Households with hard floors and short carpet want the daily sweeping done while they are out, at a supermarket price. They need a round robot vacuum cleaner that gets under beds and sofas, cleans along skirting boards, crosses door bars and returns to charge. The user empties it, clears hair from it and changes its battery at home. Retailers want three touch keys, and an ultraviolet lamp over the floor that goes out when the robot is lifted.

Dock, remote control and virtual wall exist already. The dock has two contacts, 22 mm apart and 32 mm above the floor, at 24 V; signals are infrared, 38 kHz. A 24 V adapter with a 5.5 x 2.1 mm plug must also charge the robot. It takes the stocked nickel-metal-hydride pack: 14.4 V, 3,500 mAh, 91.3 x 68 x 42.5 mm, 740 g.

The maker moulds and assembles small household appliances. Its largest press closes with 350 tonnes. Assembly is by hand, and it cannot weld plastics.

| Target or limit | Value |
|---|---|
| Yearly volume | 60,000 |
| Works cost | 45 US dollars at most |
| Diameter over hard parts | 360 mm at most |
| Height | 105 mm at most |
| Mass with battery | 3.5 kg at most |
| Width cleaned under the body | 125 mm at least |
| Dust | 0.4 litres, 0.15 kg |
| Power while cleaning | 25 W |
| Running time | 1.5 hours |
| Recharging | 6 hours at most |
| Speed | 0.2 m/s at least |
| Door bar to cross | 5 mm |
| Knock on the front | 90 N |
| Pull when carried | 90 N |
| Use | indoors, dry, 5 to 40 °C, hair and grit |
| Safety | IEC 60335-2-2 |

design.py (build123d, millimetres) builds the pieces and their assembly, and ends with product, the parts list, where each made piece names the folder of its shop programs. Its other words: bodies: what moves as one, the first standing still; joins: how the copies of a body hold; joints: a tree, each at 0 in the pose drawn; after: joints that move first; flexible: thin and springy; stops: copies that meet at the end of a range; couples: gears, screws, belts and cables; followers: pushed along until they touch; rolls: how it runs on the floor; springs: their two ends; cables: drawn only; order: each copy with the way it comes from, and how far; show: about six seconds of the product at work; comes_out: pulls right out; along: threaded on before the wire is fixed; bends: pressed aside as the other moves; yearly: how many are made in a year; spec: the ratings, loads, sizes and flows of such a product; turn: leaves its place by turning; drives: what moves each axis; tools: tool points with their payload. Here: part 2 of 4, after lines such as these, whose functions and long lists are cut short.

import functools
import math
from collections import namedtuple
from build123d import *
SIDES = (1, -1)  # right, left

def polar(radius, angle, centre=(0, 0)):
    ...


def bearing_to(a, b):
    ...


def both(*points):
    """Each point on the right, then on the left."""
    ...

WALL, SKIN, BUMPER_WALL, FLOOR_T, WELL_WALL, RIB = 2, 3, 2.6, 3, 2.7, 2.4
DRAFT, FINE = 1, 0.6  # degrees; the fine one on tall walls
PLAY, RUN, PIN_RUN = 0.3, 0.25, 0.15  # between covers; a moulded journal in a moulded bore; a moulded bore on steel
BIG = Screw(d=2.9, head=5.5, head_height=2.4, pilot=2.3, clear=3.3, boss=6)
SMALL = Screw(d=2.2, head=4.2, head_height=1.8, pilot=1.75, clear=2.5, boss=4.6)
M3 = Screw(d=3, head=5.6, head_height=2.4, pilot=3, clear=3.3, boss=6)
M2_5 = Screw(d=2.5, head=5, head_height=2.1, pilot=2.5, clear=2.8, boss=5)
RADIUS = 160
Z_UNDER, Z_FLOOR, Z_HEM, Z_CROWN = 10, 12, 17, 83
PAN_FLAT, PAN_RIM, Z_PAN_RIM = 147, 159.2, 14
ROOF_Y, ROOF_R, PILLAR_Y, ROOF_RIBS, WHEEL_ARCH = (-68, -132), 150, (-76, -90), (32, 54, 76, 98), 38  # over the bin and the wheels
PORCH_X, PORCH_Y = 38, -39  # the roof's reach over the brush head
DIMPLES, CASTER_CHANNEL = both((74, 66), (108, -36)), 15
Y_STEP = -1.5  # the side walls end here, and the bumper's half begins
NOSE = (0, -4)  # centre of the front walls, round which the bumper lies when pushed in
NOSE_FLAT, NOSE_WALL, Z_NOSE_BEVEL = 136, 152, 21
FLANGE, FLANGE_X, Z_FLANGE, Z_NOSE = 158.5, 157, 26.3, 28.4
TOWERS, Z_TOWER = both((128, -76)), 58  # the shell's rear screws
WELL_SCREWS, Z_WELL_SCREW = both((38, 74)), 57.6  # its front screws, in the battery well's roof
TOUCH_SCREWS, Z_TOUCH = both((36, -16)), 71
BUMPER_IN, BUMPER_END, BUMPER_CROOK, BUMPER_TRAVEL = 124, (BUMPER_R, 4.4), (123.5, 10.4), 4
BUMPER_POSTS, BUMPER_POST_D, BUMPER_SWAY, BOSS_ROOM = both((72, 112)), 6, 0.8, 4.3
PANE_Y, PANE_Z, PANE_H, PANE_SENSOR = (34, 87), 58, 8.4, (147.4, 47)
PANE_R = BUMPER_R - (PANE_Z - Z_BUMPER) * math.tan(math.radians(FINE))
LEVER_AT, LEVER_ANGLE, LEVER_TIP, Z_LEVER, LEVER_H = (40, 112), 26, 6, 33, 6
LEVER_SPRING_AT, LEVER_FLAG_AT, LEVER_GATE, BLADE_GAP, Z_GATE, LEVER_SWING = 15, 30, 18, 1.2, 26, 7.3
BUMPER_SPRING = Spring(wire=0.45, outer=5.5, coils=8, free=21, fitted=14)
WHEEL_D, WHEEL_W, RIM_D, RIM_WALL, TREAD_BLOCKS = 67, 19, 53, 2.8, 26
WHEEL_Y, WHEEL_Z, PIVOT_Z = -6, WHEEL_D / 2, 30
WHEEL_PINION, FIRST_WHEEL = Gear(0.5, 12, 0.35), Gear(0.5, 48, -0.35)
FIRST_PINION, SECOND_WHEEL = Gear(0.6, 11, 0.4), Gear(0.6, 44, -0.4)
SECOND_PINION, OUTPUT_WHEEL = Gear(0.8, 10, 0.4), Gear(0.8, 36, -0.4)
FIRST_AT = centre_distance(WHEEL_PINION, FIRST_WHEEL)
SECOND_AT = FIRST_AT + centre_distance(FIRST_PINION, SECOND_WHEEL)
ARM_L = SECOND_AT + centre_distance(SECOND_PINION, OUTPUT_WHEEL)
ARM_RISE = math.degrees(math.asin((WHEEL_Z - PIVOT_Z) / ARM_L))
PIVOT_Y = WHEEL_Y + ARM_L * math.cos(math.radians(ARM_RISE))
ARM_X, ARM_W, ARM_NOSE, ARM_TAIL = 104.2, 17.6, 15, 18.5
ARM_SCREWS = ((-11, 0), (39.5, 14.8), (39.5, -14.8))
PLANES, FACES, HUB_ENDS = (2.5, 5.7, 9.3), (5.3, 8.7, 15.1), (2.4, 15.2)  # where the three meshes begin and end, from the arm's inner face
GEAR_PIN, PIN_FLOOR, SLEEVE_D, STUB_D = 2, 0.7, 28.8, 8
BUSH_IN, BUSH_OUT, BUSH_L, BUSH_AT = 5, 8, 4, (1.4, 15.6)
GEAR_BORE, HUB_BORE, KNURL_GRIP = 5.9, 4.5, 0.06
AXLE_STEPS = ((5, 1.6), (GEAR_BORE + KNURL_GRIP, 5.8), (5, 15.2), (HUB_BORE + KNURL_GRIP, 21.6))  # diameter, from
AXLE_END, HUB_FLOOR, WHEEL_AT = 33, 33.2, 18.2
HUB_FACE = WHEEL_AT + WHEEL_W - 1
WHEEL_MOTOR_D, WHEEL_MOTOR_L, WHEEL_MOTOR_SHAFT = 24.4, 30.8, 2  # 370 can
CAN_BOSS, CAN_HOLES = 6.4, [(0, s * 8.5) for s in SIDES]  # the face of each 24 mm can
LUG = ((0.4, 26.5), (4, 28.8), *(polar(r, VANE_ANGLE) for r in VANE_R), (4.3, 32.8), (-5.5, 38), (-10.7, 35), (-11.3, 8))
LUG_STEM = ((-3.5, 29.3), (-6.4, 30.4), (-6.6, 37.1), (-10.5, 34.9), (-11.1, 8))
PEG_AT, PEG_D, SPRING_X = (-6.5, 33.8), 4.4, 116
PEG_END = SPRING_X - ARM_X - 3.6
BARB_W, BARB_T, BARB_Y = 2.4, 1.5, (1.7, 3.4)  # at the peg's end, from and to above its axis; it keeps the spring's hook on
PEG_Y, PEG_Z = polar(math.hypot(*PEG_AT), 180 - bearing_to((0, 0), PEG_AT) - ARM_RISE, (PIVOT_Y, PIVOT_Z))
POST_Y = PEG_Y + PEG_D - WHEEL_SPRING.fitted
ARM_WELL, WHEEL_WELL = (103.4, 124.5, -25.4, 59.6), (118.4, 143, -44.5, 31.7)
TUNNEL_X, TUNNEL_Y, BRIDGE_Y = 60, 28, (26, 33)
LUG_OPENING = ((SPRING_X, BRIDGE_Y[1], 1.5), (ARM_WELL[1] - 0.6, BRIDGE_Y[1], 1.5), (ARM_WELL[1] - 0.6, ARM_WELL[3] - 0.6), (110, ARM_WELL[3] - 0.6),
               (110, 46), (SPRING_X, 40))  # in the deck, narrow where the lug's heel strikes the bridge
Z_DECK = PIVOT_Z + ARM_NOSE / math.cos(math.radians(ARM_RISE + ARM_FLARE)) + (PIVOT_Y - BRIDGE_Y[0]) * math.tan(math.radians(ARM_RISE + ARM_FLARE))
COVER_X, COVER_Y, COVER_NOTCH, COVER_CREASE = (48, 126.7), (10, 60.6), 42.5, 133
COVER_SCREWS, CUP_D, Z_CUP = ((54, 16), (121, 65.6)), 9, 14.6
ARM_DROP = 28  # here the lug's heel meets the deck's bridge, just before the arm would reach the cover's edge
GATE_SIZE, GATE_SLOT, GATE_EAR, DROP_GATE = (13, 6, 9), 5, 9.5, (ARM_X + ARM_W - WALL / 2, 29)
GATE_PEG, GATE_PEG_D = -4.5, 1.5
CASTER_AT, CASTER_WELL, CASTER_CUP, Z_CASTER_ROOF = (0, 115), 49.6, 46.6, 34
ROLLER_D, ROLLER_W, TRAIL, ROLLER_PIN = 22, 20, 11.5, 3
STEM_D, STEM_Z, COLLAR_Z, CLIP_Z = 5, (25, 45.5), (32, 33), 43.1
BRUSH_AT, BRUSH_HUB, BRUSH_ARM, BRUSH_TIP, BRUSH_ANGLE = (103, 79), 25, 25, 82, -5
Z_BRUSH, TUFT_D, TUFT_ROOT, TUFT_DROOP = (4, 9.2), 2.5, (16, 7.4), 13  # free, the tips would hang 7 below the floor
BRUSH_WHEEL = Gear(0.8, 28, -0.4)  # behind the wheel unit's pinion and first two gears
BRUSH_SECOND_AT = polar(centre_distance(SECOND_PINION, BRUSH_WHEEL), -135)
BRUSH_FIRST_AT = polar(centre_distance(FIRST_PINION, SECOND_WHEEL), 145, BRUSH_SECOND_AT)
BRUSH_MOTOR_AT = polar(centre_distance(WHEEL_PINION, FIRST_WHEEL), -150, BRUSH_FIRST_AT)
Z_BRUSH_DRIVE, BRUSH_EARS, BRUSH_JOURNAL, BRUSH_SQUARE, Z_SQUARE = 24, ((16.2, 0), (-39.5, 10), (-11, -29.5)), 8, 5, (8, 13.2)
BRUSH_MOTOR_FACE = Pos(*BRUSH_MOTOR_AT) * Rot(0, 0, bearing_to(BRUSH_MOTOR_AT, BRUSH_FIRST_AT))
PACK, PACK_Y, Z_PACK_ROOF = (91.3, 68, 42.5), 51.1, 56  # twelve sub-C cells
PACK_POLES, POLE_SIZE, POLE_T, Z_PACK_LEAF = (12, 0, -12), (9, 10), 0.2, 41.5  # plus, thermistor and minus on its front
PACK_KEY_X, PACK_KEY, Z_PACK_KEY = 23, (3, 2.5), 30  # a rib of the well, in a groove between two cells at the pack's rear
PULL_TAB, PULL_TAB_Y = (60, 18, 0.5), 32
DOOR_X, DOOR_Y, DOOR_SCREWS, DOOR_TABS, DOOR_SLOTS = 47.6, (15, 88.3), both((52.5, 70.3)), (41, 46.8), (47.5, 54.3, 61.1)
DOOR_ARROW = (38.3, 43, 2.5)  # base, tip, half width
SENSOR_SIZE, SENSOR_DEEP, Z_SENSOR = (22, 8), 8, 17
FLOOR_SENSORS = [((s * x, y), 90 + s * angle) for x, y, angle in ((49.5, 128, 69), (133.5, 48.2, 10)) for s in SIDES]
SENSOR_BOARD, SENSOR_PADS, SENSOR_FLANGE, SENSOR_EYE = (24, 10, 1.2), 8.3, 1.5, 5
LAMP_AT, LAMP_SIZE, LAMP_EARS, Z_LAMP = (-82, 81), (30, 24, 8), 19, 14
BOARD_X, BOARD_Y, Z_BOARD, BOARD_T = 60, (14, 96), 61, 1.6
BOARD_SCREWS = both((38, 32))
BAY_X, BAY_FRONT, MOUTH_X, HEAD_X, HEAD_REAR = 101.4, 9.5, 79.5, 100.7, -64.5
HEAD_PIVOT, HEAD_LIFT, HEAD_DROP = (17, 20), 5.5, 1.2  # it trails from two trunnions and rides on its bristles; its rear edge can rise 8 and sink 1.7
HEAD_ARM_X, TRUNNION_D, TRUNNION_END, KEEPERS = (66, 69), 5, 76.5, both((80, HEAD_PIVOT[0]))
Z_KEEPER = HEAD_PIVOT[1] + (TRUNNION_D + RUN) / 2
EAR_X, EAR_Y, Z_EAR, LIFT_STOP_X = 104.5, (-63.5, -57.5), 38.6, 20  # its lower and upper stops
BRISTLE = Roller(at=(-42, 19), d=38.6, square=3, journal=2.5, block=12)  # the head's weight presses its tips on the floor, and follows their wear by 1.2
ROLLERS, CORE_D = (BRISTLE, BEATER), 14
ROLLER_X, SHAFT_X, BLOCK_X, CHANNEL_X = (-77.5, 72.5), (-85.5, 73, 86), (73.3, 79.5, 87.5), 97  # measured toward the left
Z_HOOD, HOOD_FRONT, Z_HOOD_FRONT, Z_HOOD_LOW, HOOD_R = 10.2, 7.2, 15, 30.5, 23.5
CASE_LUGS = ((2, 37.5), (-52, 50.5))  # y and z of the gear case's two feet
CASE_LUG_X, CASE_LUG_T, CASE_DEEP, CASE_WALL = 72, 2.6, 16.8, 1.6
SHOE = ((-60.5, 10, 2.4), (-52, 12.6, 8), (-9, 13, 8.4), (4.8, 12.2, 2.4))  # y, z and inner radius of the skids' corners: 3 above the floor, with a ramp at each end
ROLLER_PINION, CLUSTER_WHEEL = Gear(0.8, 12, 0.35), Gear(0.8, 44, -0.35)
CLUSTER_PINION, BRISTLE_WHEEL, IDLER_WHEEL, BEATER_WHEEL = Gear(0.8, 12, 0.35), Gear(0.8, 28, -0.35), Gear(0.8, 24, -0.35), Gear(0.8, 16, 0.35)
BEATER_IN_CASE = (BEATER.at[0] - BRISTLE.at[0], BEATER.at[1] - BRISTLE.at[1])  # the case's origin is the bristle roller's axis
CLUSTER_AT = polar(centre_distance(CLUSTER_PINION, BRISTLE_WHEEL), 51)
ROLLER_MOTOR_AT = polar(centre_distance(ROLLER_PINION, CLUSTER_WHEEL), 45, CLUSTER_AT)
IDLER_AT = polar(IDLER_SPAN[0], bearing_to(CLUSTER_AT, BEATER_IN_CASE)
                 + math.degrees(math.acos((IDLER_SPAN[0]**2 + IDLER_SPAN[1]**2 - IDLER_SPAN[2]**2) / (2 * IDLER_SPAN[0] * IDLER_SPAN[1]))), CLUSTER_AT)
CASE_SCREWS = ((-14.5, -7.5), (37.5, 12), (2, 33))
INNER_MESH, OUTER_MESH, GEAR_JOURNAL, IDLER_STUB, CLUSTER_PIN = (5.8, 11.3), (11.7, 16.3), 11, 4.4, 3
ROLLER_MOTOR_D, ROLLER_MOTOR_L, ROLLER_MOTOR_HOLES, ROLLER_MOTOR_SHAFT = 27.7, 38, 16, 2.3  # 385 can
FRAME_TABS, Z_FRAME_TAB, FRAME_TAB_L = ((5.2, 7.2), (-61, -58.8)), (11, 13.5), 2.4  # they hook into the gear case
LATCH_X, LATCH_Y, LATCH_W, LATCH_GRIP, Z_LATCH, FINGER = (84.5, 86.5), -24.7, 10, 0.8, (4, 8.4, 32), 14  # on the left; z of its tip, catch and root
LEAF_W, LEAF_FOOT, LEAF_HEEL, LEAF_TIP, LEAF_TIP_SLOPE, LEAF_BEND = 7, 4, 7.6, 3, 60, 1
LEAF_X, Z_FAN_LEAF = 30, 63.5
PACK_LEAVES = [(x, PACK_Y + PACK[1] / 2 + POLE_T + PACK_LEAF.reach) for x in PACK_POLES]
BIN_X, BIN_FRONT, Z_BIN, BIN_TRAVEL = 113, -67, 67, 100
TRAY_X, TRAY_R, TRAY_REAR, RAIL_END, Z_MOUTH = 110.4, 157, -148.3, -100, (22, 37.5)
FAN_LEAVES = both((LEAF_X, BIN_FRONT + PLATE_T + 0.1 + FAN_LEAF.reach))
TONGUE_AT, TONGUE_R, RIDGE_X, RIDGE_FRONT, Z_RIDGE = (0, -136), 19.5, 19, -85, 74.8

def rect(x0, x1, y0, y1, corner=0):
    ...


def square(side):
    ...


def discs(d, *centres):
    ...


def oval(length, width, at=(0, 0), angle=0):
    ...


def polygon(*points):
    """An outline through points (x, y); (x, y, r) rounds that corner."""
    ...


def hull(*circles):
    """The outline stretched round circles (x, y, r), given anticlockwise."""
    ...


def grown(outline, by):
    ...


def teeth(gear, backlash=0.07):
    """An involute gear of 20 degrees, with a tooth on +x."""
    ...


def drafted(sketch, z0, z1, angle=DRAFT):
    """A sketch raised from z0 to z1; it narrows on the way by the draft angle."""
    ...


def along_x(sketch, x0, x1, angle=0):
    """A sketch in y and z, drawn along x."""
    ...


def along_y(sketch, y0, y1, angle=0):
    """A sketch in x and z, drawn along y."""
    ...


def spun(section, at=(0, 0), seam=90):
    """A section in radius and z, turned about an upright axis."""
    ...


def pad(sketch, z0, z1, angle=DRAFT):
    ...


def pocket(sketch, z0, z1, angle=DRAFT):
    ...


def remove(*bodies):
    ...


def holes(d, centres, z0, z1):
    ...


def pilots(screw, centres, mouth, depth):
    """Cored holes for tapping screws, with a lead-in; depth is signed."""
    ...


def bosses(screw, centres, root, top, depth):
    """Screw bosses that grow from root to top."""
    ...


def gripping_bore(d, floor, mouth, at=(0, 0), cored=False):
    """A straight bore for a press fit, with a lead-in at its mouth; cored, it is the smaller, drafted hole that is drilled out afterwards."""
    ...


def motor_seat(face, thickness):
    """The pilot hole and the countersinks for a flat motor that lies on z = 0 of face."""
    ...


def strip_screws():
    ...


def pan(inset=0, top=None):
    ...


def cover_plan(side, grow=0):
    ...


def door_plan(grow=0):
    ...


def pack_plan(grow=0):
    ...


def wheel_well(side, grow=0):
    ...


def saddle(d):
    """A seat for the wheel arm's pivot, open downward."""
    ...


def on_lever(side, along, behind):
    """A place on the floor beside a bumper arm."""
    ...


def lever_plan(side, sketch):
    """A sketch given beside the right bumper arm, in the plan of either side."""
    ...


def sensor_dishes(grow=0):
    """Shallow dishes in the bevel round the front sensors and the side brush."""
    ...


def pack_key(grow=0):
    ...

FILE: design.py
@functools.cache
def chassis_wells():
    """Everything that opens downward."""
    wells = [drafted(pack_plan(0.95), 0, Z_PACK_ROOF, FINE) - drafted(pack_key(), Z_PACK_KEY, 60, -FINE), drafted(door_plan(0.4), 0, Z_FLOOR),
             drafted(discs(BIG.head + 1.1, *WELL_SCREWS), Z_PACK_ROOF - 1, Z_WELL_SCREW),
             drafted(discs(CASTER_WELL + 0.4, CASTER_AT), 0, Z_CASTER_ROOF, FINE),
             drafted(discs(CUP_D + 0.8, *DOOR_SCREWS, *both(*COVER_SCREWS)), 0, Z_CUP, FINE),
             drafted(discs(7.8, *TOWERS), 0, Z_TOWER - WALL, FINE), drafted(rect(-BIN_X - 1.1, BIN_X + 1.1, PILLAR_Y[0] + 0.8, PILLAR_Y[1] - 0.8), 0, Z_BIN + 0.4, FINE)]
    for s in SIDES:
        arch_rear = drafted(rect(s * (ARM_X + ARM_W + 0.6), s * 170, -60, WHEEL_Y), PIVOT_Z + 1, 80, 0)
        wells += [drafted(cover_plan(s, 0.45) + rect(s * (COVER_X[0] - 0.45), s * BAY_X, BAY_FRONT - 1, COVER_Y[0]), 0, Z_FLOOR),
                  drafted(wheel_well(s, 0.1), 0, Z_DECK, FINE) - arch_rear,
                  drafted(rect(s * TUNNEL_X, s * (BAY_X - 0.2), TUNNEL_Y - 0.1, ARM_WELL[3] + 0.1), 0, Z_DECK, FINE),
                  along_x(saddle(SLEEVE_D), s * (BAY_X - 2), s * (ARM_WELL[0] + 2)), along_x(saddle(STUB_D), s * (ARM_WELL[1] - 2), s * (ARM_WELL[1] + 3.5)),
                  drafted(rect(s * (DOOR_TABS[0] - 0.6), s * (DOOR_TABS[1] + 0.6), DOOR_Y[0] - 1, 23), 0, Z_FLOOR + 2.6, 0)]
    return wells


def bays():
    """The openings for the brush head and the bin."""
    return polygon(*((s * x, y) for s in SIDES for x, y in ((BAY_X, BAY_FRONT), (BAY_X, BIN_FRONT), (TRAY_X + 0.4, BIN_FRONT), (TRAY_X + 0.4, RAIL_END),
                                                             (BIN_X + 0.5, RAIL_END), (BIN_X + 0.5, -170))[::s]))


def chassis_notches():
    """Open upward: room in the flange for the bumper to swing, ways for the dock wires, and seats for the door's hooks."""
    return [drafted(rect(x - BOSS_ROOM, x + BOSS_ROOM, y - BUMPER_TRAVEL - 3.1, y + BOSS_ROOM + 3, 3), Z_FLANGE - 1, 40, 0) for x, y in strip_screws()] + \
           [drafted(rect(s * FLANGE_X, s * 170, 0, 40), Z_FLANGE - 1, 40, 0) for s in SIDES] + \
           [drafted(rect(s * 8, s * 14, 142, 160), Z_NOSE_BEVEL + 0.4, 40, -DRAFT) for s in SIDES] + \
           [drafted(rect(s * 147, s * 170, Y_STEP - 1, 2), Z_HEM, 40, -DRAFT) for s in SIDES] + \
           [drafted(rect(s * (DOOR_TABS[0] - 0.6), s * (DOOR_TABS[1] + 0.6), DOOR_Y[0] - 3.6, DOOR_Y[0] - 1), Z_FLOOR, Z_FLOOR + 2.6, 0) for s in SIDES]


ROOT = Z_UNDER + 1  # walls and bosses grow from within the floor


def leaf_seats(centres, root, seat):
    """A screw boss for each contact leaf, between two ribs that keep its foot from turning."""
    way, inner = math.copysign(1, seat - root), LEAF_W / 2 + 0.1
    bosses(SMALL, centres, root, seat, 6.7)
    for x, y in centres:
        for s in SIDES:
            pad(rect(x + s * (inner + 0.03), x + s * (inner + 1.2), y - LEAF_HEEL + 1, y + LEAF_FOOT), seat + 1.5 * way, root, -FINE)


def battery_well():
    """With the main board's bosses on its roof, and a window in its front for each of the pack's three contact leaves."""
    with BuildPart() as well:
        pad(pack_plan(WELL_WALL + 0.85), ROOT, Z_PACK_ROOF + WELL_WALL, FINE)
        pad(door_plan(WALL + 0.3) & rect(-70, 70, 40, 100), ROOT, Z_FLOOR + WALL)
        bosses(SMALL, BOARD_SCREWS, Z_PACK_ROOF + 1, Z_BOARD, 5.5)
        pad(discs(BIG.head + 4.5, *WELL_SCREWS), Z_PACK_ROOF + 1, Z_WELL_SCREW + WALL)
        pad(discs(BIG.boss + 0.6, *WELL_SCREWS), Z_WELL_SCREW, Z_BOARD)
        pad(discs(CUP_D + 4.6, *DOOR_SCREWS, *both(*COVER_SCREWS)), ROOT, Z_CUP + WALL)
        pad(discs(BIG.boss + 0.4, *DOOR_SCREWS, *both(*COVER_SCREWS)), ROOT, Z_CUP + 10.5)
        pad(discs(CASTER_WELL + 2 * WELL_WALL + 0.2, CASTER_AT), ROOT, Z_CASTER_ROOF + WELL_WALL, FINE)
        pad(discs(9.4, CASTER_AT), Z_CASTER_ROOF + 1, CLIP_Z - 0.2)
        pad(rect(2 - HEAD_ARM_X[0], HEAD_ARM_X[0] - 2, BAY_FRONT, BAY_FRONT + 1.8), ROOT, 27, FINE)
        for x in PACK_POLES:
            pocket(rect(x - LEAF_W / 2 - 0.5, x + LEAF_W / 2 + 0.5, PACK_Y + 33, PACK_Y + 39), Z_PACK_LEAF - 1, 60, -DRAFT)
        leaf_seats(PACK_LEAVES, Z_CASTER_ROOF + 1, Z_PACK_LEAF)
    return well.part


def wheel_house(s):
    """Wheel well, motor tunnel, the deck that stops the arm, the spring's post, and the walls of the two bays."""
    front, rear, deck_top = ARM_WELL[3] + WALL, ARM_WELL[2] - 0.3, Z_DECK + WALL
    mirrored = lambda *points: polygon(*((s * x, y) for x, y in points))
    with BuildPart() as house:
        pad(cover_plan(s, WALL + 0.4) - bays(), ROOT, Z_FLOOR + WALL)
        pad(wheel_well(s, WALL), ROOT, Z_NOSE, FINE)
        pad(mirrored((TUNNEL_X - WALL, BRIDGE_Y[0] - 0.4), (136, BRIDGE_Y[0] - 0.4), (136, WHEEL_WELL[3] + 2.2), (ARM_WELL[1] + 2.2, WHEEL_WELL[3] + 2.2),
                     (ARM_WELL[1] + 2.2, front), (TUNNEL_X - WALL, front)), ROOT, deck_top, FINE)
        pad(rect(s * 144, s * PAN_RIM, Y_STEP - WALL, Y_STEP), ROOT, Z_HEM)
        pad((discs(2 * (RADIUS - SKIN - 0.15)) - discs(2 * (RADIUS - SKIN - RIB - 0.3))) & rect(s * (BIN_X + 1), s * 170, -120, -5), ROOT, 26.5, FINE)  # centres the shell
        pad(mirrored((BAY_X + 3, rear), (WHEEL_WELL[0] - 0.3, rear), (WHEEL_WELL[0] - 0.3, rear - 16), (WHEEL_WELL[0] - 3.1, rear - 16),
                     (WHEEL_WELL[0] - 3.1, rear - 3), (BAY_X + 3, rear - 3)), ROOT, PEG_Z - 4, FINE)
        pad(discs(PEG_D, (s * (SPRING_X - 0.6), POST_Y - 0.05)), PEG_Z + 4.4, ROOT, -0.5)
        pad(rect(s * BAY_X, s * (BAY_X + RIB), BIN_FRONT + 1, ARM_WELL[2] - 1), ROOT, Z_NOSE, FINE)
        pad(mirrored((BAY_X, BIN_FRONT), (BIN_X + 0.5, BIN_FRONT), (BIN_X + 0.5, -103), (BIN_X + 3.2, -103), (BIN_X + 3.2, BIN_FRONT + 2.7), (BAY_X, BIN_FRONT + 2.7)), ROOT, 40, FINE)
        pad(rect(s * (TRAY_X + 0.4), s * (BIN_X + 1), RAIL_END, BIN_FRONT + 1), ROOT, Z_HEM)  # the bin's rail
        pad(rect(s * BAY_X, s * (BAY_X + RIB + 0.2), BIN_FRONT + 1, EAR_Y[1] + 2), ROOT, lifted(EAR_Y[0], Z_EAR, -HEAD_DROP)[1], FINE)  # the brush head's ear sinks onto it
        pilots(SMALL, [(s * (DROP_GATE[0] + GATE_EAR), DROP_GATE[1])], deck_top, -5.1)
        # openings in the deck for the spring's lug and the motor's lead
        pocket(polygon(*((s * x, *rest) for x, *rest in LUG_OPENING)), Z_DECK - 1, 60, 0)
        pocket(oval(22, 9, (s * 69, PIVOT_Y - 3.5), 90), Z_DECK - 1, 60, 0)
    return house.part


def wheel_arch_room(s, grow=0):
    """Over the tyre and open toward the arm."""
    _, x1, y0, y1 = WHEEL_WELL
    middle, radius = (y0 + y1) / 2, WHEEL_ARCH - 0.2 + grow
    arch = hull((middle, PIVOT_Z + 1, radius), (middle, -10, radius + 0.45))
    return along_x(arch, s * 100, s * 150) & drafted(rect(s * (ARM_X + ARM_W + 0.4), s * (x1 + 0.1 + grow), -60, 25.3), 0, 80, FINE)


def wheel_arch(s):
    with BuildPart() as guard:
        add(wheel_arch_room(s, WALL) & drafted(rect(s * (ARM_X + ARM_W + 1), s * 170, -60, 24.5), Z_NOSE - 1, 80, FINE))
        remove(wheel_arch_room(s))
    return guard.part


def lifted(y, z, angle=HEAD_LIFT):
    """Where a point of the brush head lies when this has risen by the angle."""
    return polar(math.dist(HEAD_PIVOT, (y, z)), bearing_to(HEAD_PIVOT, (y, z)) - angle, HEAD_PIVOT)


def head_saddle(s):
    """A seat for one of the brush head's trunnions, open upward, and the boss for the washer that keeps it there."""
    (y, z), r, inner = HEAD_PIVOT, (TRUNNION_D + RUN) / 2, HEAD_ARM_X[1] + 0.15
    with BuildPart() as seat:
        pad(rect(s * inner, s * (TRUNNION_END - 2), y - r - 2, y + r + 2), Z_FLOOR + 1, z + 1, FINE)
        pad(rect(s * inner, s * (TRUNNION_END - 2), y + r, y + r + 2), z + 1, Z_KEEPER, 0)
        remove(along_x(hull((y, z, r), (y, z + 10, r + 0.2)), s * (inner - 1), s * TRUNNION_END))
        pad(discs(BIG.boss, (s * KEEPERS[0][0], y)), Z_KEEPER, Z_FLOOR + 1, -DRAFT)
    return seat.part


def bin_roof():
    """It ties the chassis's two rear horns together and holds the bin down. Its porch carries the fan's contact leaves and stops the brush head's rise."""
    under, top, half = Z_BIN + 0.4, Z_BIN + 0.4 + WELL_WALL, TRAY_X - 0.4
    with BuildPart() as roof:
        pad(rect(-half, half, *ROOF_Y) & discs(2 * ROOF_R), under, top)
        pad(rect(-BIN_X - 3.9, BIN_X + 3.9, *PILLAR_Y), ROOT, top, FINE)
        pocket(rect(-RIDGE_X - 3, RIDGE_X + 3, RIDGE_FRONT + 1.5, -170, 4), under - 1, 80, -DRAFT)
        for x in ROOF_RIBS:
            for s in SIDES:
                pad(rect(s * (x - 0.8), s * (x + 0.8), -78, -104), top, top + 4)
        pad(rect(-PORCH_X, PORCH_X, ROOF_Y[0] - 2, PORCH_Y, 2), under, top)
        leaf_seats(FAN_LEAVES, under + 1, Z_FAN_LEAF)
        y, z = lifted(*BRISTLE.at)
        for s in SIDES:
            pad(rect(s * LIFT_STOP_X - 1, s * LIFT_STOP_X + 1, y - 2, y + 2), z + HOOD_R + 0.02, under + 1, -FINE)
    return roof.part


def lever_mounts(s):
    """Pivot, spring seat and light gate's seat for a bumper arm."""
    seat, under, top = 1.5 + BUMPER_SPRING.fitted, Z_LEVER - LEVER_H / 2 - 0.2, Z_LEVER + LEVER_H / 2 + 0.2
    with BuildPart() as mounts:
        pad(discs(5.9, on_lever(s, 0, 0)), under, ROOT, -FINE)
        pad(discs(5, on_lever(s, 0, 0)), under, top, FINE)
        pilots(SMALL, [on_lever(s, 0, 0)], top, -12)
        pad(lever_plan(s, rect(LEVER_SPRING_AT - 4.8, LEVER_SPRING_AT + 4.8, -seat - 1.9, -seat + 4.5)
                       - rect(LEVER_SPRING_AT - 2.75, LEVER_SPRING_AT + 2.75, -seat + 0.22, 0)), ROOT, Z_LEVER + 4, FINE)
        pad(lever_plan(s, rect(LEVER_SPRING_AT - 0.9, LEVER_SPRING_AT + 0.9, -seat - 1, -seat + 4.5)), ROOT, Z_LEVER - BUMPER_SPRING.outer / 2 - 0.05, FINE)
        pad(lever_plan(s, rect(LEVER_FLAG_AT - 5, LEVER_FLAG_AT + GATE_EAR, -LEVER_GATE - 1.1, -LEVER_GATE + 1.1)), ROOT, Z_GATE, FINE)
        bosses(SMALL, [on_lever(s, LEVER_FLAG_AT + GATE_EAR, LEVER_GATE)], ROOT, Z_GATE, 7)
        peg = on_lever(s, LEVER_FLAG_AT + GATE_PEG, LEVER_GATE)
        pad(discs(4, peg), Z_GATE, ROOT, -DRAFT)
        holes(GATE_PEG_D + 0.1, [peg], Z_GATE - 2.5, Z_GATE)
    return mounts.part


def floor_seats():
    """For the side brush's drive, the floor sensors, the lamp and the shell."""
    x, y = LAMP_AT
    with BuildPart() as seats:
        pad(discs(11.6, *TOWERS), ROOT, Z_TOWER, FINE)
        for dish in sensor_dishes(WALL + 0.6):
            pad(dish, ROOT, Z_FLOOR + 2.8, 20)
        bosses(SMALL, brush_screws(), ROOT, Z_BRUSH_DRIVE, 6.1)
        pad(discs(16.4, BRUSH_AT), ROOT, Z_BRUSH_DRIVE)
        for at, angle in FLOOR_SENSORS:
            pad(oval(SENSOR_SIZE[0] + 3, SENSOR_SIZE[1] + 3, at, angle), ROOT, Z_SENSOR + SENSOR_DEEP, FINE)
        pad(Sketch() + [rect(s * 126.2, s * 130.5, 44, 59) for s in SIDES], ROOT, Z_SENSOR + SENSOR_DEEP, FINE)
        pad(rect(x - 15, x + 15, y - 12, y + 12, 2), ROOT, Z_LAMP)
        bosses(SMALL, lamp_screws(), ROOT, Z_LAMP + LAMP_SIZE[2] - WALL, 7)
    return seats.part


def brush_screws():
    return [(BRUSH_AT[0] + x, BRUSH_AT[1] - y) for x, y in BRUSH_EARS]


def lamp_screws():
    return [(LAMP_AT[0] + s * LAMP_EARS, LAMP_AT[1]) for s in SIDES]


def floor_windows():
    """For the floor sensors, the side brush's shaft, and the lamp behind three guard bars."""
    x, y = LAMP_AT
    return [drafted(rect(x - 13 + 7 * k, x - 8 + 7 * k, y - 10, y + 10, 1), 0, Z_LAMP, FINE) for k in range(4)] + \
           [drafted(oval(SENSOR_SIZE[0] + 0.1, SENSOR_SIZE[1] + 0.1, at, angle), Z_SENSOR + SENSOR_DEEP, 0, -FINE) for at, angle in FLOOR_SENSORS] + \
           [drafted(oval(SENSOR_SIZE[0] + 2.8, SENSOR_SIZE[1] + 2.8, at, angle), Z_SENSOR + SENSOR_DEEP, 30, -DRAFT) for at, angle in FLOOR_SENSORS[2:]] + \
           [drafted(discs(12.1, BRUSH_AT), Z_BRUSH_DRIVE, 0, -FINE)] + [drafted(dish, Z_UNDER - 1, Z_FLOOR + 0.8, 40) for dish in sensor_dishes()]


def floor_marks():
    """The shallow channel from the caster's well to the battery door, the dishes beside the side sensors, and four dimples."""
    channel = drafted(rect(-CASTER_CHANNEL, CASTER_CHANNEL, DOOR_Y[1] - 1, CASTER_AT[1] - 10), Z_UNDER - 0.2, Z_UNDER + 0.8, 20)
    dishes = [drafted(oval(SENSOR_SIZE[0] + 6, SENSOR_SIZE[1] + 4.6, at, angle), Z_FLOOR - 1, Z_FLOOR + 2.2, 15) for at, angle in FLOOR_SENSORS[2:]]
    return [channel, *dishes, drafted(discs(4.4, *DIMPLES), Z_UNDER - 0.2, Z_UNDER + 0.5, 45)]


def make_chassis():
    with BuildPart() as chassis:
        add(pan())
        remove(pan(WALL, 40), drafted(bays(), 0, 40, 0))
        for feature in (battery_well(), floor_seats(), bin_roof(), *map(wheel_house, SIDES), *map(wheel_arch, SIDES), *map(lever_mounts, SIDES), *map(head_saddle, SIDES)):
            add(feature)
        add(pan(0, 90), mode=Mode.INTERSECT)
        remove(*chassis_wells())
        remove(*chassis_notches(), *floor_windows())
        remove(*floor_marks())
        add([drafted(discs(9.4, CASTER_AT), Z_CASTER_ROOF, COLLAR_Z[1] + 0.05),
             drafted(discs(SMALL.boss, *both((DROP_GATE[0] + GATE_EAR, DROP_GATE[1]))), Z_DECK, Z_DECK - 3.8)])
        remove(drafted(discs(STEM_D + 0.15, CASTER_AT), 30, 50, 0), drafted(discs(BIG.clear, *TOWERS, *WELL_SCREWS), 50, Z_BOARD, 0),
               drafted(discs(SMALL.pilot, *BOARD_SCREWS), Z_PACK_ROOF - 1, Z_BOARD - 1, 0),
               drafted(discs(SMALL.pilot, *both((DROP_GATE[0] + GATE_EAR, DROP_GATE[1]))), Z_DECK - 3.1, Z_DECK + 1, 0))
        pilots(BIG, DOOR_SCREWS + both(*COVER_SCREWS), Z_CUP, 8.6)
        pilots(BIG, KEEPERS, Z_KEEPER, -9.3)
        holes(GATE_PEG_D + 0.1, both((DROP_GATE[0] + GATE_PEG, DROP_GATE[1])), Z_DECK - 1, Z_DECK + WALL)
    return chassis.part


def screw_cups(centres):
    """Cups that sink a screw's head into a cover."""
    pad(discs(CUP_D, *centres), Z_FLOOR - 1, Z_CUP)
    pocket(discs(BIG.head + 0.8, *centres), Z_UNDER, Z_CUP - WALL)
    holes(BIG.clear, centres, 0, 20)


def make_motor_cover(side):
    """It closes the motor's tunnel and carries the lower halves of the arm's bearings."""
    with BuildPart() as cover:
        pad(cover_plan(side), Z_UNDER, Z_FLOOR, 0)
        screw_cups([(side * x, y) for x, y in COVER_SCREWS])
        remove(spun(polygon((COVER_CREASE, Z_UNDER), (NOSE_WALL, Z_UNDER), (NOSE_WALL, Z_UNDER + 1.2)), NOSE, -90))  # the nose's bevel runs across its corner
        pad(rect(side * (BAY_X - 0.4), side * (ARM_WELL[0] - 0.1), PIVOT_Y - SLEEVE_D / 2, PIVOT_Y + SLEEVE_D / 2), Z_FLOOR, 22)
        remove(along_x(discs(SLEEVE_D + 0.24, (PIVOT_Y, PIVOT_Z)), side * 98, side * 106))
        pad(rect(side * (ARM_WELL[1] - 0.1), side * COVER_X[1], COVER_NOTCH, PIVOT_Y + STUB_D / 2), Z_FLOOR, 27.5, FINE)
        remove(along_x(discs(STUB_D + 0.24, (PIVOT_Y, PIVOT_Z)), side * 122, side * 130))
    return cover.part


def pull_tab_plan(grow=0):
    return oval(PULL_TAB[0] + 2 * grow, PULL_TAB[1] + 2 * grow)


def make_pull_tab():
    """A ribbon, bonded to the pack's underside by its left half; fingers lift the pack out by the right half."""
    with BuildPart() as tab:
        pad(pull_tab_plan(), 0, PULL_TAB[2], 0)
    return tab.part


def make_battery_door():
    with BuildPart() as door:
        pad(door_plan(), Z_UNDER, Z_FLOOR, 0)
        screw_cups(DOOR_SCREWS)
        for y in DOOR_SLOTS:
            pocket(rect(-15, 15, y - 1, y + 1), 0, 20, 0)
        pocket(Pos(0, PULL_TAB_Y) * pull_tab_plan(1.5), Z_FLOOR, Z_FLOOR - PULL_TAB[2] - 0.1, 20)
        (base, tip, half), y = DOOR_ARROW, DOOR_SCREWS[0][1]
        for s in SIDES:
            pocket(polygon((s * base, y - half), (s * tip, y), (s * base, y + half)), Z_UNDER, Z_UNDER + 0.3, 0)
            tab = polygon((DOOR_Y[0] + 1.4, Z_FLOOR), (DOOR_Y[0] + 1.3, Z_FLOOR + 1.8), (DOOR_Y[0] - 3, Z_FLOOR + 1.8), (DOOR_Y[0] - 3, Z_FLOOR + 0.5),
                          (DOOR_Y[0] - 2.4, Z_FLOOR + 0.1), (DOOR_Y[0], Z_FLOOR + 0.1), (DOOR_Y[0], Z_FLOOR))
            add(along_x(tab, s * DOOR_TABS[0], s * DOOR_TABS[1]))
    return door.part


def make_pack_pad():
    with BuildPart() as foam:
        pad(rect(-30, 30, -15, 15, 3), 0, 2, 0)
    return foam.part


def make_sensor_holder(wall=False):
    """A black cup with a cell and an aperture each for emitter and detector. z = 0 is the underside of its flange.
    For a wall sensor the two cells run on to the pane, so that no light crosses from one to the other."""
    length, width = SENSOR_SIZE
    with BuildPart() as holder:
        pad(oval(length, width), 0, -SENSOR_DEEP * (2 if wall else 1), FINE)
        if wall:
            pane = discs(2 * (PANE_R - BUMPER_WALL - 0.9), (-PANE_SENSOR[1], PANE_SENSOR[0] - SENSOR_DEEP))
            add(along_y(pane, -width, width), mode=Mode.INTERSECT)
            pocket(oval(length - 2.6, width - 2.6) - rect(-1, 1, -5, 5), -SENSOR_DEEP, -2 * SENSOR_DEEP, -FINE)
        else:
            pocket(rect(-0.6, 0.6, -5, 5), -SENSOR_DEEP, 0.4 - SENSOR_DEEP, 0)
        pad(oval(length + 2.4, width + 2.4), 0, SENSOR_FLANGE, 0)
        pocket(oval(length - 2.2, width - 2.2) - rect(-2.3, 2.3, -5, 5), SENSOR_FLANGE, 1.2 - SENSOR_DEEP, FINE)
        holes(3.6, both((SENSOR_EYE, 0)), -SENSOR_DEEP, 0)
        pilots(SMALL, [(0, 0)], SENSOR_FLANGE, -7.5)
    return holder.part


def make_sensor_board():
    with BuildPart() as board:
        pad(oval(*SENSOR_BOARD[:2]), 0, SENSOR_BOARD[2], 0)
        holes(2.4, [(0, 0)], 0, 2)
    return board.part


def make_main_board():
    with BuildPart() as board:
        pad(rect(-BOARD_X, BOARD_X, *BOARD_Y, 3), 0, BOARD_T, 0)
        holes(2.7, BOARD_SCREWS, 0, 2)
        holes(BIG.clear, WELL_SCREWS, 0, 2)
    return board.part


TOUCH_OUTLINE = ((-42, -8), (-42, -35), (-22, -52), (22, -52), (42, -35), (42, -8))


def make_touch_board():
    """It lies parts down; its keys' pads are on the side z = 0."""
    with BuildPart() as board:
        pad(polygon(*TOUCH_OUTLINE), 0, BOARD_T, 0)
        holes(2.7, TOUCH_SCREWS, 0, 2)
    return board.part


# Wheel unit. The arm's pieces have the pivot as origin, x toward the axle, z outward from the arm's inner face.

def arm_plan(grow=0):
    return hull((0, 0, ARM_NOSE + grow), (ARM_L, 0, ARM_TAIL + grow))


def make_inner_arm_case():
    split_at = ARM_W / 2
    with BuildPart() as case:
        pad(arm_plan(), 0, split_at)
        pocket(arm_plan(-1.75), WALL, split_at, -DRAFT)
        pad(discs(SLEEVE_D) - discs(WHEEL_MOTOR_D + 0.3), 0, -7, FINE)
        bosses(SMALL, ARM_SCREWS, 1, split_at, 7.7)
        pad(discs(4.6, (FIRST_AT, 0), (SECOND_AT, 0)), WALL, HUB_ENDS[0] - 0.15)
        holes(GEAR_PIN - 0.03, [(FIRST_AT, 0), (SECOND_AT, 0)], PIN_FLOOR, 3)
        pad(discs(BUSH_OUT + 3.4, (ARM_L, 0)), WALL, BUSH_AT[0] + BUSH_L)
        gripping_bore(BUSH_OUT - 0.08, BUSH_AT[0], BUSH_AT[0] + BUSH_L, (ARM_L, 0))
        holes(CAN_BOSS + 0.2, [(0, 0)], -1, 3)
        holes(M3.clear, CAN_HOLES, -1, 3)
    return case.part


def lug_heel():
    """The foot and the top of the lug's rear face, which lies flat on the bridge's edge when the arm has dropped."""
    corners = [(PIVOT_Y - BRIDGE_Y[1], up) for up in (ARM_NOSE / 2, Z_DECK + WALL + PLAY - PIVOT_Z)]
    return [polar(math.hypot(*at), bearing_to((0, 0), at) + ARM_DROP - ARM_RISE) for at in corners]

def barb_window(side=-1):
    """The notch in the lug's tip through which the mould forms the barb's back."""
    (x, y), half = PEG_AT, BARB_W / 2 + 0.2
    return drafted(rect(x - half, x + half, -side * (y + BARB_Y[0]), -side * (y + 8)), PEG_END + BARB_T, ARM_W, -FINE)


def make_outer_arm_case(side):
    """With the dust shield behind the wheel, the spring's lug and the pivot's stub. Drawn as the left one."""
    split_at, inside = ARM_W / 2, ARM_W - WALL
    with BuildPart() as case:
        pad(arm_plan(), ARM_W, split_at)
        pocket(arm_plan(-1.75), inside, split_at, -DRAFT)
        pad(discs(48, (ARM_L, 0)) + polygon(*lug_heel(), *LUG), ARM_W, inside, 0)
        pad(polygon(*lug_heel(), *LUG_STEM) - arm_plan(-1), inside, inside - 2)
        pad(discs(PEG_D, PEG_AT), inside, PEG_END, FINE)
        pad(Pos(*PEG_AT) * rect(-BARB_W / 2, BARB_W / 2, 0, BARB_Y[1]), PEG_END + BARB_T, PEG_END, FINE)
        remove(barb_window())
        pad(discs(SMALL.boss + 0.2, *ARM_SCREWS), inside, split_at, FINE)
        pocket(discs(SMALL.clear, *ARM_SCREWS), split_at, ARM_W, -FINE)
        pad(discs(4.6, (FIRST_AT, 0), (SECOND_AT, 0)), inside, HUB_ENDS[1] + 0.15)
        holes(GEAR_PIN + 0.05, [(FIRST_AT, 0), (SECOND_AT, 0)], 14, ARM_W - PIN_FLOOR)
        pad(discs(BUSH_OUT + 3.6, (ARM_L, 0)), ARM_W, BUSH_AT[1] + BUSH_L + 1.4)
        gripping_bore(BUSH_OUT - 0.08, BUSH_AT[1] + BUSH_L, inside, (ARM_L, 0))
        holes(BUSH_IN + 0.6, [(ARM_L, 0)], 14, 25)
        pad(discs(12), ARM_W, ARM_W + 2.1)
        pad(discs(STUB_D), ARM_W, ARM_W + 5.4, FINE)
        pocket(discs(4.4), inside, ARM_W + 3.8)
        if side > 0:
            mirror(about=Plane.XZ, mode=Mode.REPLACE)
    return case.part


def pinion(gear, z0, z1, shaft):
    with BuildPart() as wheel:
        pad(teeth(gear), z0, z1, 0)
        holes(shaft - 0.05, [(0, 0)], z0, z1)
    return wheel.part


def web(gear, hub, z0, z1):
    """Cores a gear's face out from z0 to z1, between hub and rim."""
    rim = gear.module * (gear.teeth + 2 * gear.shift - 2.5) - 3.2
    pocket(discs(rim) - discs(hub), z0, z1, 2)


def make_wheel_pinion():
    return pinion(WHEEL_PINION, PLANES[0] - 0.1, FACES[0] + 0.7, WHEEL_MOTOR_SHAFT)


def make_first_gear():
    with BuildPart() as gear:
        pad(teeth(FIRST_WHEEL), PLANES[0], FACES[0], 0)
        web(FIRST_WHEEL, 5.4, PLANES[0], FACES[0] - 1.6)
        pad(discs(4.6), PLANES[0], HUB_ENDS[0], 0)
        pad(teeth(FIRST_PINION), FACES[0], FACES[1] + 0.1, 0)
        pad(discs(4.8), FACES[1], HUB_ENDS[1])
        holes(GEAR_PIN + PIN_RUN, [(0, 0)], 0, 20)
    return gear.part


def make_second_gear():
    with BuildPart() as gear:
        pad(teeth(SECOND_WHEEL), PLANES[1], FACES[1], 0)
        web(SECOND_WHEEL, 5.6, PLANES[1], FACES[1] - 1.8)
        pad(discs(5.2), PLANES[1], HUB_ENDS[0])
        pad(teeth(SECOND_PINION), FACES[1], HUB_ENDS[1], 0)
        holes(GEAR_PIN + PIN_RUN, [(0, 0)], 0, 20)
    return gear.part


def make_output_gear(drilled=True):
    start = AXLE_STEPS[1][1]
    with BuildPart() as gear:
        pad(teeth(OUTPUT_WHEEL), PLANES[2], FACES[2], 0)
        web(OUTPUT_WHEEL, 9.4, PLANES[2], FACES[2] - 2.2)
        pad(discs(8.8), PLANES[2], start)
        gripping_bore(GEAR_BORE, start, FACES[2], cored=not drilled)
    return gear.part


def axle_profile():
    """Two journals, a knurled seat for the gear between them and one for the wheel at the end."""
    (d0, z0), (d1, z1), (d2, z2), (d3, z3) = AXLE_STEPS
    return [(0, z0), (d0 / 2 - 0.3, z0), (d0 / 2, z0 + 0.3), (d0 / 2, z1 - 0.1), (d1 / 2, z1 + 0.3), (d1 / 2, z2 - 0.3), (d2 / 2, z2 + 0.1), (d2 / 2, z3 - 0.4), (d3 / 2, z3),
            (d3 / 2, AXLE_END - 0.4), (d3 / 2 - 0.4, AXLE_END), (0, AXLE_END)]


def make_axle():
    with BuildPart() as axle:
        add(spun(polygon(*axle_profile())))
    return axle.part


def make_wheel_hub(drilled=True):
    with BuildPart() as hub:
        pad(discs(RIM_D), WHEEL_AT, HUB_FACE)
        pocket(discs(RIM_D - 2 * RIM_WALL), WHEEL_AT, HUB_FACE - RIM_WALL)
        pad(discs(8.6), AXLE_STEPS[3][1], HUB_FACE - 1, -DRAFT)
        for k in range(3):
            pad(Rot(0, 0, 60 * k) * rect(1 - RIM_D / 2, RIM_D / 2 - 1, -0.75, 0.75), HUB_FACE - 1, WHEEL_AT + 8)
        pocket(discs(42) - discs(18), HUB_FACE, HUB_FACE - 0.6, 30)
        gripping_bore(HUB_BORE, HUB_FLOOR, AXLE_STEPS[3][1], cored=not drilled)
        if drilled:
            add(spun(polygon((0, HUB_FLOOR), (HUB_BORE / 2, HUB_FLOOR), (0, HUB_FLOOR + 0.3 * HUB_BORE))), mode=Mode.SUBTRACT)
    return hub.part


def make_tyre():
    """Two staggered rows of blocks beside a centre rib."""
    middle, base, half = WHEEL_AT + WHEEL_W / 2, WHEEL_D - 4, WHEEL_W / 2
    with BuildSketch() as tread:
        with PolarLocations(base / 2, TREAD_BLOCKS):
            Rectangle(6, 4.6)
        Circle(WHEEL_D / 2 - 0.05, mode=Mode.INTERSECT)
        Circle(base / 2)
    with BuildPart() as tyre:
        pad(discs(WHEEL_D), middle - 1.2, middle + 1.2, 0)
        pad(tread.sketch, middle + 1.2, middle + half, 0)
        pad(Rot(0, 0, 180 / TREAD_BLOCKS) * tread.sketch, middle - 1.2, middle - half, 0)
        pocket(discs(RIM_D), WHEEL_AT, HUB_FACE)
        holes(RIM_D - 3, [(0, 0)], middle, middle + half)
    return tyre.part


def spring_tube(spring):
    with BuildPart() as coil:
        pad(discs(spring.outer) - discs(spring.outer - 2 * spring.wire), 0, spring.fitted, 0)
    return coil.part


# Caster and side brush, about their upright axes

def caster_bowl(inset=0):
    rim = CASTER_CUP / 2 - inset
    with BuildSketch() as section:
        with BuildLine():
            Polyline((rim - 0.2, 18), (rim, STEM_Z[0] + inset), (0, STEM_Z[0] + inset), (0, 9.6 + inset))
            TangentArc((0, 9.6 + inset), (rim - 0.2, 18), tangent=(1, 0))
        make_face()
    return spun(section.sketch, seam=-90)


def roller_pocket(grow=0):
    half = ROLLER_W / 2 + 0.5 + grow
    return drafted(polygon((-half, -30), (half, -30), (half, ROLLER_D / 2 - TRAIL + 1 + grow, 5 + grow), (-half, ROLLER_D / 2 - TRAIL + 1 + grow, 5 + grow)), 0, ROLLER_D + 1 + grow, FINE)


def make_caster_cup():
    cheek, axle = ROLLER_W / 2, ROLLER_D / 2
    with BuildPart() as cup:
        add(caster_bowl())
        for x in (-8, 0, 8):
            add(along_x(polygon((-1, 7.6), (4, 7.6), (16, 15.2), (-1, 15.2)), x - 2, x + 2) & drafted(rect(x - 0.9, x + 0.9, -2, 20), 16, 5))
        remove(caster_bowl(1.8) - roller_pocket(WALL))
        for s in SIDES:
            add(along_x(hull((-TRAIL, axle, 3.4), (-TRAIL, 16.5, 4)), s * cheek, s * 15) & drafted(rect(-13.4, 13.4, -20, 0), 16.5, 5, FINE))
        pad(discs(8.6), COLLAR_Z[0], 10.8, -FINE)
        remove(roller_pocket())
        holes(STEM_D - 0.06, [(0, 0)], STEM_Z[0] - 0.3, 40)
        remove(along_x(discs(ROLLER_PIN - 0.05, (-TRAIL, axle)), -14, 14))
    return cup.part


def make_caster_roller():
    """A barrel, cored out from both ends."""
    half, r = ROLLER_W / 2, ROLLER_D / 2
    with BuildSketch() as section:
        with BuildLine():
            wall = [(r - 3, half - 0.6), (r - 4.3, half - 0.6), (r - 4.5, 1), (3.3, 1), (3.1, half), (ROLLER_PIN / 2 + 0.22, half), (ROLLER_PIN / 2 + 0.08, 2.5)]
            Polyline(*wall, *((x, -z) for x, z in wall[::-1]))
            ThreePointArc((r - 3, 0.6 - half), (r, 0), (r - 3, half - 0.6))
        make_face()
    with BuildPart() as roller:
        add(spun(section.sketch))
    return roller.part


def stem_profile(groove=True):
    """A knurled foot, a thrust collar, a journal, and the groove for an E-clip DIN 6799 4."""
    r, (z0, z1), (c0, c1) = STEM_D / 2, STEM_Z, COLLAR_Z
    return [(0, z0), (r - 0.4, z0), (r, z0 + 0.4), (r, c0), (4, c0), (4, c1), (r, c1), *([(r, CLIP_Z), (2, CLIP_Z), (2, CLIP_Z + 0.75), (r, CLIP_Z + 0.75)] if groove else []),
            (r, z1 - 0.4), (r - 0.4, z1), (0, z1)]


def make_caster_stem():
    with BuildPart() as stem:
        add(spun(polygon(*stem_profile())))
    return stem.part


def tuft_hole(d, depth):
    """Along x from its floor, with the drill's point."""
    r = d / 2
    return Rot(0, 90, 0) * spun(polygon((0, -0.6 * r), (r, 0), (r, depth), (0, depth)))


def side_tuft_place(k):
    """The floor of a tuft's hole, with x along the tuft."""
    return Rot(0, 0, 120 * k) * Pos(TUFT_ROOT[0], 0, TUFT_ROOT[1]) * Rot(0, TUFT_DROOP, 0)


def make_side_brush_hub(drilled=True):
    low, top = Z_BRUSH
    with BuildPart() as hub:
        add(spun(polygon((0, low), (7, low, 12), (BRUSH_HUB / 2 - 0.1, low + 2.6), (BRUSH_HUB / 2, top), (0, top))))
        # The arms slope down with their tufts, and have a rib along each lower edge.
        under = lambda r, depth: (r, TUFT_ROOT[1] - (r - TUFT_ROOT[0]) * math.tan(math.radians(TUFT_DROOP)) - depth)
        side = lambda depth: polygon(under(8, depth + 2), under(TUFT_ROOT[0], depth + 0.3), under(BRUSH_ARM + 1, depth), (BRUSH_ARM + 1, top), (8, top))
        arm = (along_y(side(2.7), -3, 3) - along_y(rect(0, 30, 0, top) - side(2.2), -1.4, 1.4)) & drafted(rect(8, BRUSH_ARM, -2.6, 2.6), top, 0, 2)
        add([Rot(0, 0, 120 * k) * arm for k in range(3)])
        pocket(discs(BRUSH_HUB - 4) - discs(9.4), top, low + 3.4, 20)
        pad(discs(9.4), top, 13)
        pocket(square(BRUSH_SQUARE + 0.2), Z_SQUARE[0], 14, -FINE)
        pocket(discs(SMALL.head + 0.8), low - 1, 6.4)
        holes(SMALL.clear, [(0, 0)], 0, 10)
        if drilled:
            remove(*(side_tuft_place(k) * tuft_hole(TUFT_D, 12) for k in range(3)))
    return hub.part


# The side brush's gearbox. Its pieces lie as those of a wheel unit do: z runs from the motor's face to the output, which is the origin.

def brush_box_plan(grow=0):
    return hull((0, 0, 12.2 + grow), (*BRUSH_FIRST_AT, 12.9 + grow), (*BRUSH_MOTOR_AT, 12.2 + grow), (*BRUSH_SECOND_AT, 14.2 + grow))


def brush_box_ears():
    return [hull((*at, 3), (*polar(5, bearing_to(at, BRUSH_FIRST_AT if at[0] < -30 else BRUSH_SECOND_AT), at), 4)) for at in BRUSH_EARS]


def make_brush_gear_case():
    inside, pins = ARM_W - WALL, [BRUSH_FIRST_AT, BRUSH_SECOND_AT]
    with BuildPart() as case:
        pad(brush_box_plan(1.6), 0, inside, -DRAFT)
        pad(brush_box_plan(1) + brush_box_ears(), inside - WALL, inside, 0)
        pocket(brush_box_plan(), WALL, inside, -DRAFT)
        pad(discs(4.6, *pins), WALL, HUB_ENDS[0] - 0.15)
        holes(GEAR_PIN + 0.05, pins, PIN_FLOOR, 3)
        motor_seat(BRUSH_MOTOR_FACE, WALL)
        holes(SMALL.clear, BRUSH_EARS, inside - WALL, inside)
    return case.part


def brush_level(z):
    """A height above the floor, in the gearbox's own z."""
    return Z_BRUSH_DRIVE + ARM_W - z


def make_brush_gear_base():
    """Its spigot is the output's bearing, and centres the gearbox in the chassis."""
    inside, pins, end = ARM_W - WALL, [BRUSH_FIRST_AT, BRUSH_SECOND_AT], brush_level(Z_SQUARE[1] + 0.1)
    with BuildPart() as base:
        pad(brush_box_plan(1.9) + brush_box_ears(), inside, ARM_W, 0)
        pad(discs(4.6, *pins) + discs(11), inside, HUB_ENDS[1] + 0.15)
        holes(GEAR_PIN - 0.04, pins, 14, ARM_W - PIN_FLOOR)
        pad(discs(12), ARM_W, end, FINE)
        pocket(discs(BRUSH_JOURNAL + RUN), HUB_ENDS[1], end, 0.5)
        holes(SMALL.clear, BRUSH_EARS, inside, ARM_W)
    return base.part


def make_brush_gear():
    """Gear, journal and the square that drives the side brush."""
    face, (tip, shoulder) = FACES[2], map(brush_level, Z_SQUARE)
    with BuildPart() as gear:
        pad(teeth(BRUSH_WHEEL), PLANES[2], face, 0)
        web(BRUSH_WHEEL, 8.2, PLANES[2], FACES[2] - 2.2)
        pad(discs(10.6), face, HUB_ENDS[1] + 0.05)
        pad(discs(BRUSH_JOURNAL), face, shoulder, 0.5)
        pad(square(BRUSH_SQUARE), tip, shoulder, -FINE)
        pocket(discs(4.4), PLANES[2], shoulder - 2.6, FINE)
        pilots(SMALL, [(0, 0)], tip, -6)
    return gear.part


# Brush head

def hood_section(inset=0):
    """Across the rollers: low over the beater, round over the bristles, then sloping down to aim the dirt into the bin's mouth."""
    radius, low, bottom = HOOD_R - inset, Z_HOOD_LOW - inset, 0 if inset else Z_HOOD
    (y, z), lip = BRISTLE.at, (HEAD_REAR, Z_MOUTH[1])
    leaving = bearing_to((y, z), lip) - math.degrees(math.acos((HOOD_R - WALL) / math.dist((y, z), lip)))
    crest, valley = polar(radius, leaving, (y, z)), (y + math.sqrt(radius**2 - (low - z)**2), low)
    rear = HEAD_REAR - 30 * bool(inset)
    eave = (rear, crest[1] + (rear - crest[0]) * math.tan(math.radians(leaving - 90)))
    with BuildSketch() as sketch:
        with BuildLine():
            Polyline(crest, eave, (rear, bottom), (HOOD_FRONT - inset + 0.15 * bool(inset), bottom), (HOOD_FRONT - inset - 0.3, low), valley)
            ThreePointArc(crest, polar(radius, 60, (y, z)), valley)
        make_face()
    return sketch.sketch


def hood_room(inset=WALL):
    """The tunnel, the two channels for the rollers' bushes, and the notch for the frame's front bar."""
    end = MOUTH_X + WALL - inset
    rooms = [along_x(hood_section(inset), -100, MOUTH_X + 30) & drafted(rect(-end - 0.1, 150, -150, 50), 0, 60, FINE),
             drafted(rect(-MOUTH_X - 0.1, 150, 0, HOOD_FRONT + 2), 0, Z_HOOD_FRONT, FINE)]
    for roller in ROLLERS:
        (y, z), half = roller.at, roller.block / 2 + WALL - inset
        rooms.append(drafted(rect(3 - end, inset - CHANNEL_X, y - half - 0.35, y + half + 0.35), 0, z + half + 0.1, FINE))
    return rooms


def head_arm(s):
    """One of the two arms that the head trails from, with its trunnion."""
    (y, z), (x0, x1) = HEAD_PIVOT, HEAD_ARM_X
    profile = hull((y, z, 3.2), (HOOD_FRONT - 2, z + 3.4, 6.6)) & rect(HOOD_FRONT - 1.5, 30, 0, 40)
    plan = rect(s * x0, s * x1, 0, 30)
    return (along_x(profile, s * (x0 - 1), s * (x1 + 1)) & (drafted(plan, z, 40, FINE) + drafted(plan, z, 10, FINE))) + \
        along_x(discs(TRUNNION_D, HEAD_PIVOT), s * (x1 - 1), s * TRUNNION_END)


def frame_latch():
    """A springy finger on the hood's left wall. Its barb carries the roller frame, and its tip is pushed inward to free it."""
    (inner, outer), (tip, catch, root), y0, y1 = LATCH_X, Z_LATCH, LATCH_Y - LATCH_W / 2, LATCH_Y + LATCH_W / 2
    barb = outer + 0.1 + LATCH_GRIP
    profile = polygon((-MOUTH_X - 1, root), (0.3 - inner, root, 1), (-inner, tip), (0.4 - outer, tip), (-barb, catch - 1), (-barb, catch), (-outer, catch),
                      (0.25 - outer, root + WALL, 2), (-MOUTH_X - 1, root + WALL))
    plan = rect(-100, -MOUTH_X, y0, y1)
    return along_y(profile, y0 - 1, y1 + 1) & (drafted(plan, Z_HOOD, 40, FINE) + drafted(plan, Z_HOOD, 0, FINE))


def make_brush_hood():
    with BuildPart() as hood:
        add(along_x(hood_section(), -100, MOUTH_X) & drafted(rect(-MOUTH_X - WALL, 150, -150, 50), Z_HOOD, 60, FINE))
        for roller in ROLLERS:
            (y, z), half = roller.at, roller.block / 2 + WALL
            pad(rect(-MOUTH_X, -CHANNEL_X, y - half - 0.2, y + half + 0.2), Z_HOOD, z + half + 0.1, FINE)
        pad(rect(-MOUTH_X - 0.5, -MOUTH_X - WALL, BRISTLE.at[0], LATCH_Y + LATCH_W / 2 + 1), Z_HOOD, Z_LATCH[2] + WALL, FINE)
        add(frame_latch())
        for s in SIDES:
            add(head_arm(s))
            pad(rect(s * (MOUTH_X - 4), s * EAR_X, *EAR_Y), Z_EAR, Z_EAR + WALL, 0)
            pad(rect(s * (MOUTH_X - 14), s * (EAR_X - 1), EAR_Y[0] + 2, EAR_Y[0] + 3.6), Z_EAR + 0.5, Z_EAR + 5.5)
        for (y, z), roof in zip(CASE_LUGS, (Z_HOOD_LOW, Z_EAR + WALL)):
            bosses(BIG, [(CASE_LUG_X, y)], roof - 1, z, 7.6)
        remove(*hood_room())
    return hood.part


def in_case(y, z):
    return y - BRISTLE.at[0], z - BRISTLE.at[1]


def case_plan(grow=0):
    """The gear room, whose bottom is the head's right skid. The case's pieces have z outward, x forward and y up."""
    cluster = CLUSTER_WHEEL.module * (CLUSTER_WHEEL.teeth / 2 + 1 + CLUSTER_WHEEL.shift) + 0.5
    return hull(*((*in_case(y, z), r + grow) for y, z, r in SHOE), (*ROLLER_MOTOR_AT, 11.4 + grow), (*CLUSTER_AT, cluster + grow))


def roller_motor_screws():
    return [polar(s * ROLLER_MOTOR_HOLES / 2, 135, ROLLER_MOTOR_AT) for s in SIDES]


def make_gear_case():
    """Its back plate is the hood's right wall."""
    ear, top = (EAR_Y[1] + PLAY, Z_EAR - 0.1), CASE_LUGS[1][1] + CASE_LUG_T + 0.3
    plate = ((HOOD_FRONT, Z_FLOOR), (HEAD_REAR, Z_HOOD), (HEAD_REAR, ear[1]), ear, (ear[0], top), (-22, top), (HOOD_FRONT, CASE_LUGS[0][1] + CASE_LUG_T + 0.3))
    with BuildPart() as case:
        pad(case_plan(CASE_WALL) + polygon(*(in_case(*p) for p in plate)) + discs(SMALL.boss + 1, *CASE_SCREWS), 0, WALL, 0)
        pad(case_plan(CASE_WALL) - case_plan(-0.2), WALL, CASE_DEEP, FINE)
        bosses(SMALL, CASE_SCREWS, 1, CASE_DEEP, 11)
        pad(discs(GEAR_JOURNAL + 3.4, (0, 0), BEATER_IN_CASE), WALL, INNER_MESH[0] - 0.2)
        pad(discs(6.6, CLUSTER_AT, IDLER_AT), WALL, INNER_MESH[0] - 0.2)
        pad(discs(IDLER_STUB, IDLER_AT), INNER_MESH[0] - 0.2, INNER_MESH[1], 0.5)
        pocket(discs(2, IDLER_AT), 0, INNER_MESH[1] - 2)
        reach = MOUTH_X - CASE_LUG_X
        for x, y in (in_case(*lug) for lug in CASE_LUGS):
            pad(rect(x - 4.4, x + 4.4, y - 0.06, y + CASE_LUG_T + 0.06), 0, -reach - 3.6, 0.5)
            remove(along_y(hull((x, -reach, BIG.clear / 2), (x, -reach - 10, BIG.clear / 2 + 0.2)), y - 1, y + 4))
        pocket(discs(GEAR_JOURNAL + RUN, (0, 0), BEATER_IN_CASE), INNER_MESH[0], 0, DRAFT)
        holes(CLUSTER_PIN - 0.04, [CLUSTER_AT], 1.2, 8)
        holes(10.2, [ROLLER_MOTOR_AT], 0, 3)
        holes(M2_5.clear, roller_motor_screws(), 0, WALL)
        for socket in tab_sockets():
            pad(grown(socket, 1) & case_plan(CASE_WALL - 0.3), WALL, FRAME_TAB_L + 1.4, 0)
            pocket(socket, 0, FRAME_TAB_L + 0.2, 0)
    return case.part


def tab_sockets():
    """For the roller frame's two tabs."""
    return [Pos(*in_case(0, 0)) * rect(y0 - 0.15, y1 + 0.15, Z_FRAME_TAB[0] - 0.1, Z_FRAME_TAB[1] + 0.5) for y0, y1 in FRAME_TABS]


def make_gear_cover():
    """A skirt along its lower edge widens the skid and guards the screws."""
    outline, face = case_plan(CASE_WALL - 0.15), CASE_DEEP + 1.8
    with BuildPart() as cover:
        pad(outline + discs(SMALL.boss + 0.8, *CASE_SCREWS), face, CASE_DEEP, -DRAFT)
        pad((outline - case_plan(-0.2)) & rect(-40, 60, -30, in_case(0, Z_FLOOR)[1]), face, HEAD_X - MOUTH_X)
        posts = discs(3.6, polar(9.4, -100)) + discs(3, polar(7.5, bearing_to(CLUSTER_AT, IDLER_AT), IDLER_AT))
        pad(discs(5.6, BEATER_IN_CASE) - discs(2.6, BEATER_IN_CASE) + posts, CASE_DEEP, INNER_MESH[1] + 0.25)  # they take the gears' thrust
        pad(discs(6, CLUSTER_AT), CASE_DEEP, OUTER_MESH[1] + 0.2)
        holes(CLUSTER_PIN + 0.05, [CLUSTER_AT], 10, CASE_DEEP + 0.9)
        holes(SMALL.clear, CASE_SCREWS, 10, 20)
    return cover.part


def make_roller_pinion():
    return pinion(ROLLER_PINION, OUTER_MESH[0] - 0.1, OUTER_MESH[1] + 0.1, ROLLER_MOTOR_SHAFT)


def make_cluster_gear():
    with BuildPart() as gear:
        pad(teeth(CLUSTER_WHEEL), *OUTER_MESH, 0)
        web(CLUSTER_WHEEL, 7, OUTER_MESH[1], OUTER_MESH[0] + WALL)
        pad(teeth(CLUSTER_PINION), INNER_MESH[0], OUTER_MESH[0], 0)
        holes(CLUSTER_PIN + PIN_RUN, [(0, 0)], 0, 20)
    return gear.part


def make_idler_gear():
    with BuildPart() as gear:
        pad(teeth(IDLER_WHEEL), *INNER_MESH, 0)
        web(IDLER_WHEEL, 7.8, INNER_MESH[1], INNER_MESH[0] + WALL)
        holes(IDLER_STUB + RUN, [(0, 0)], 0, 20)
    return gear.part
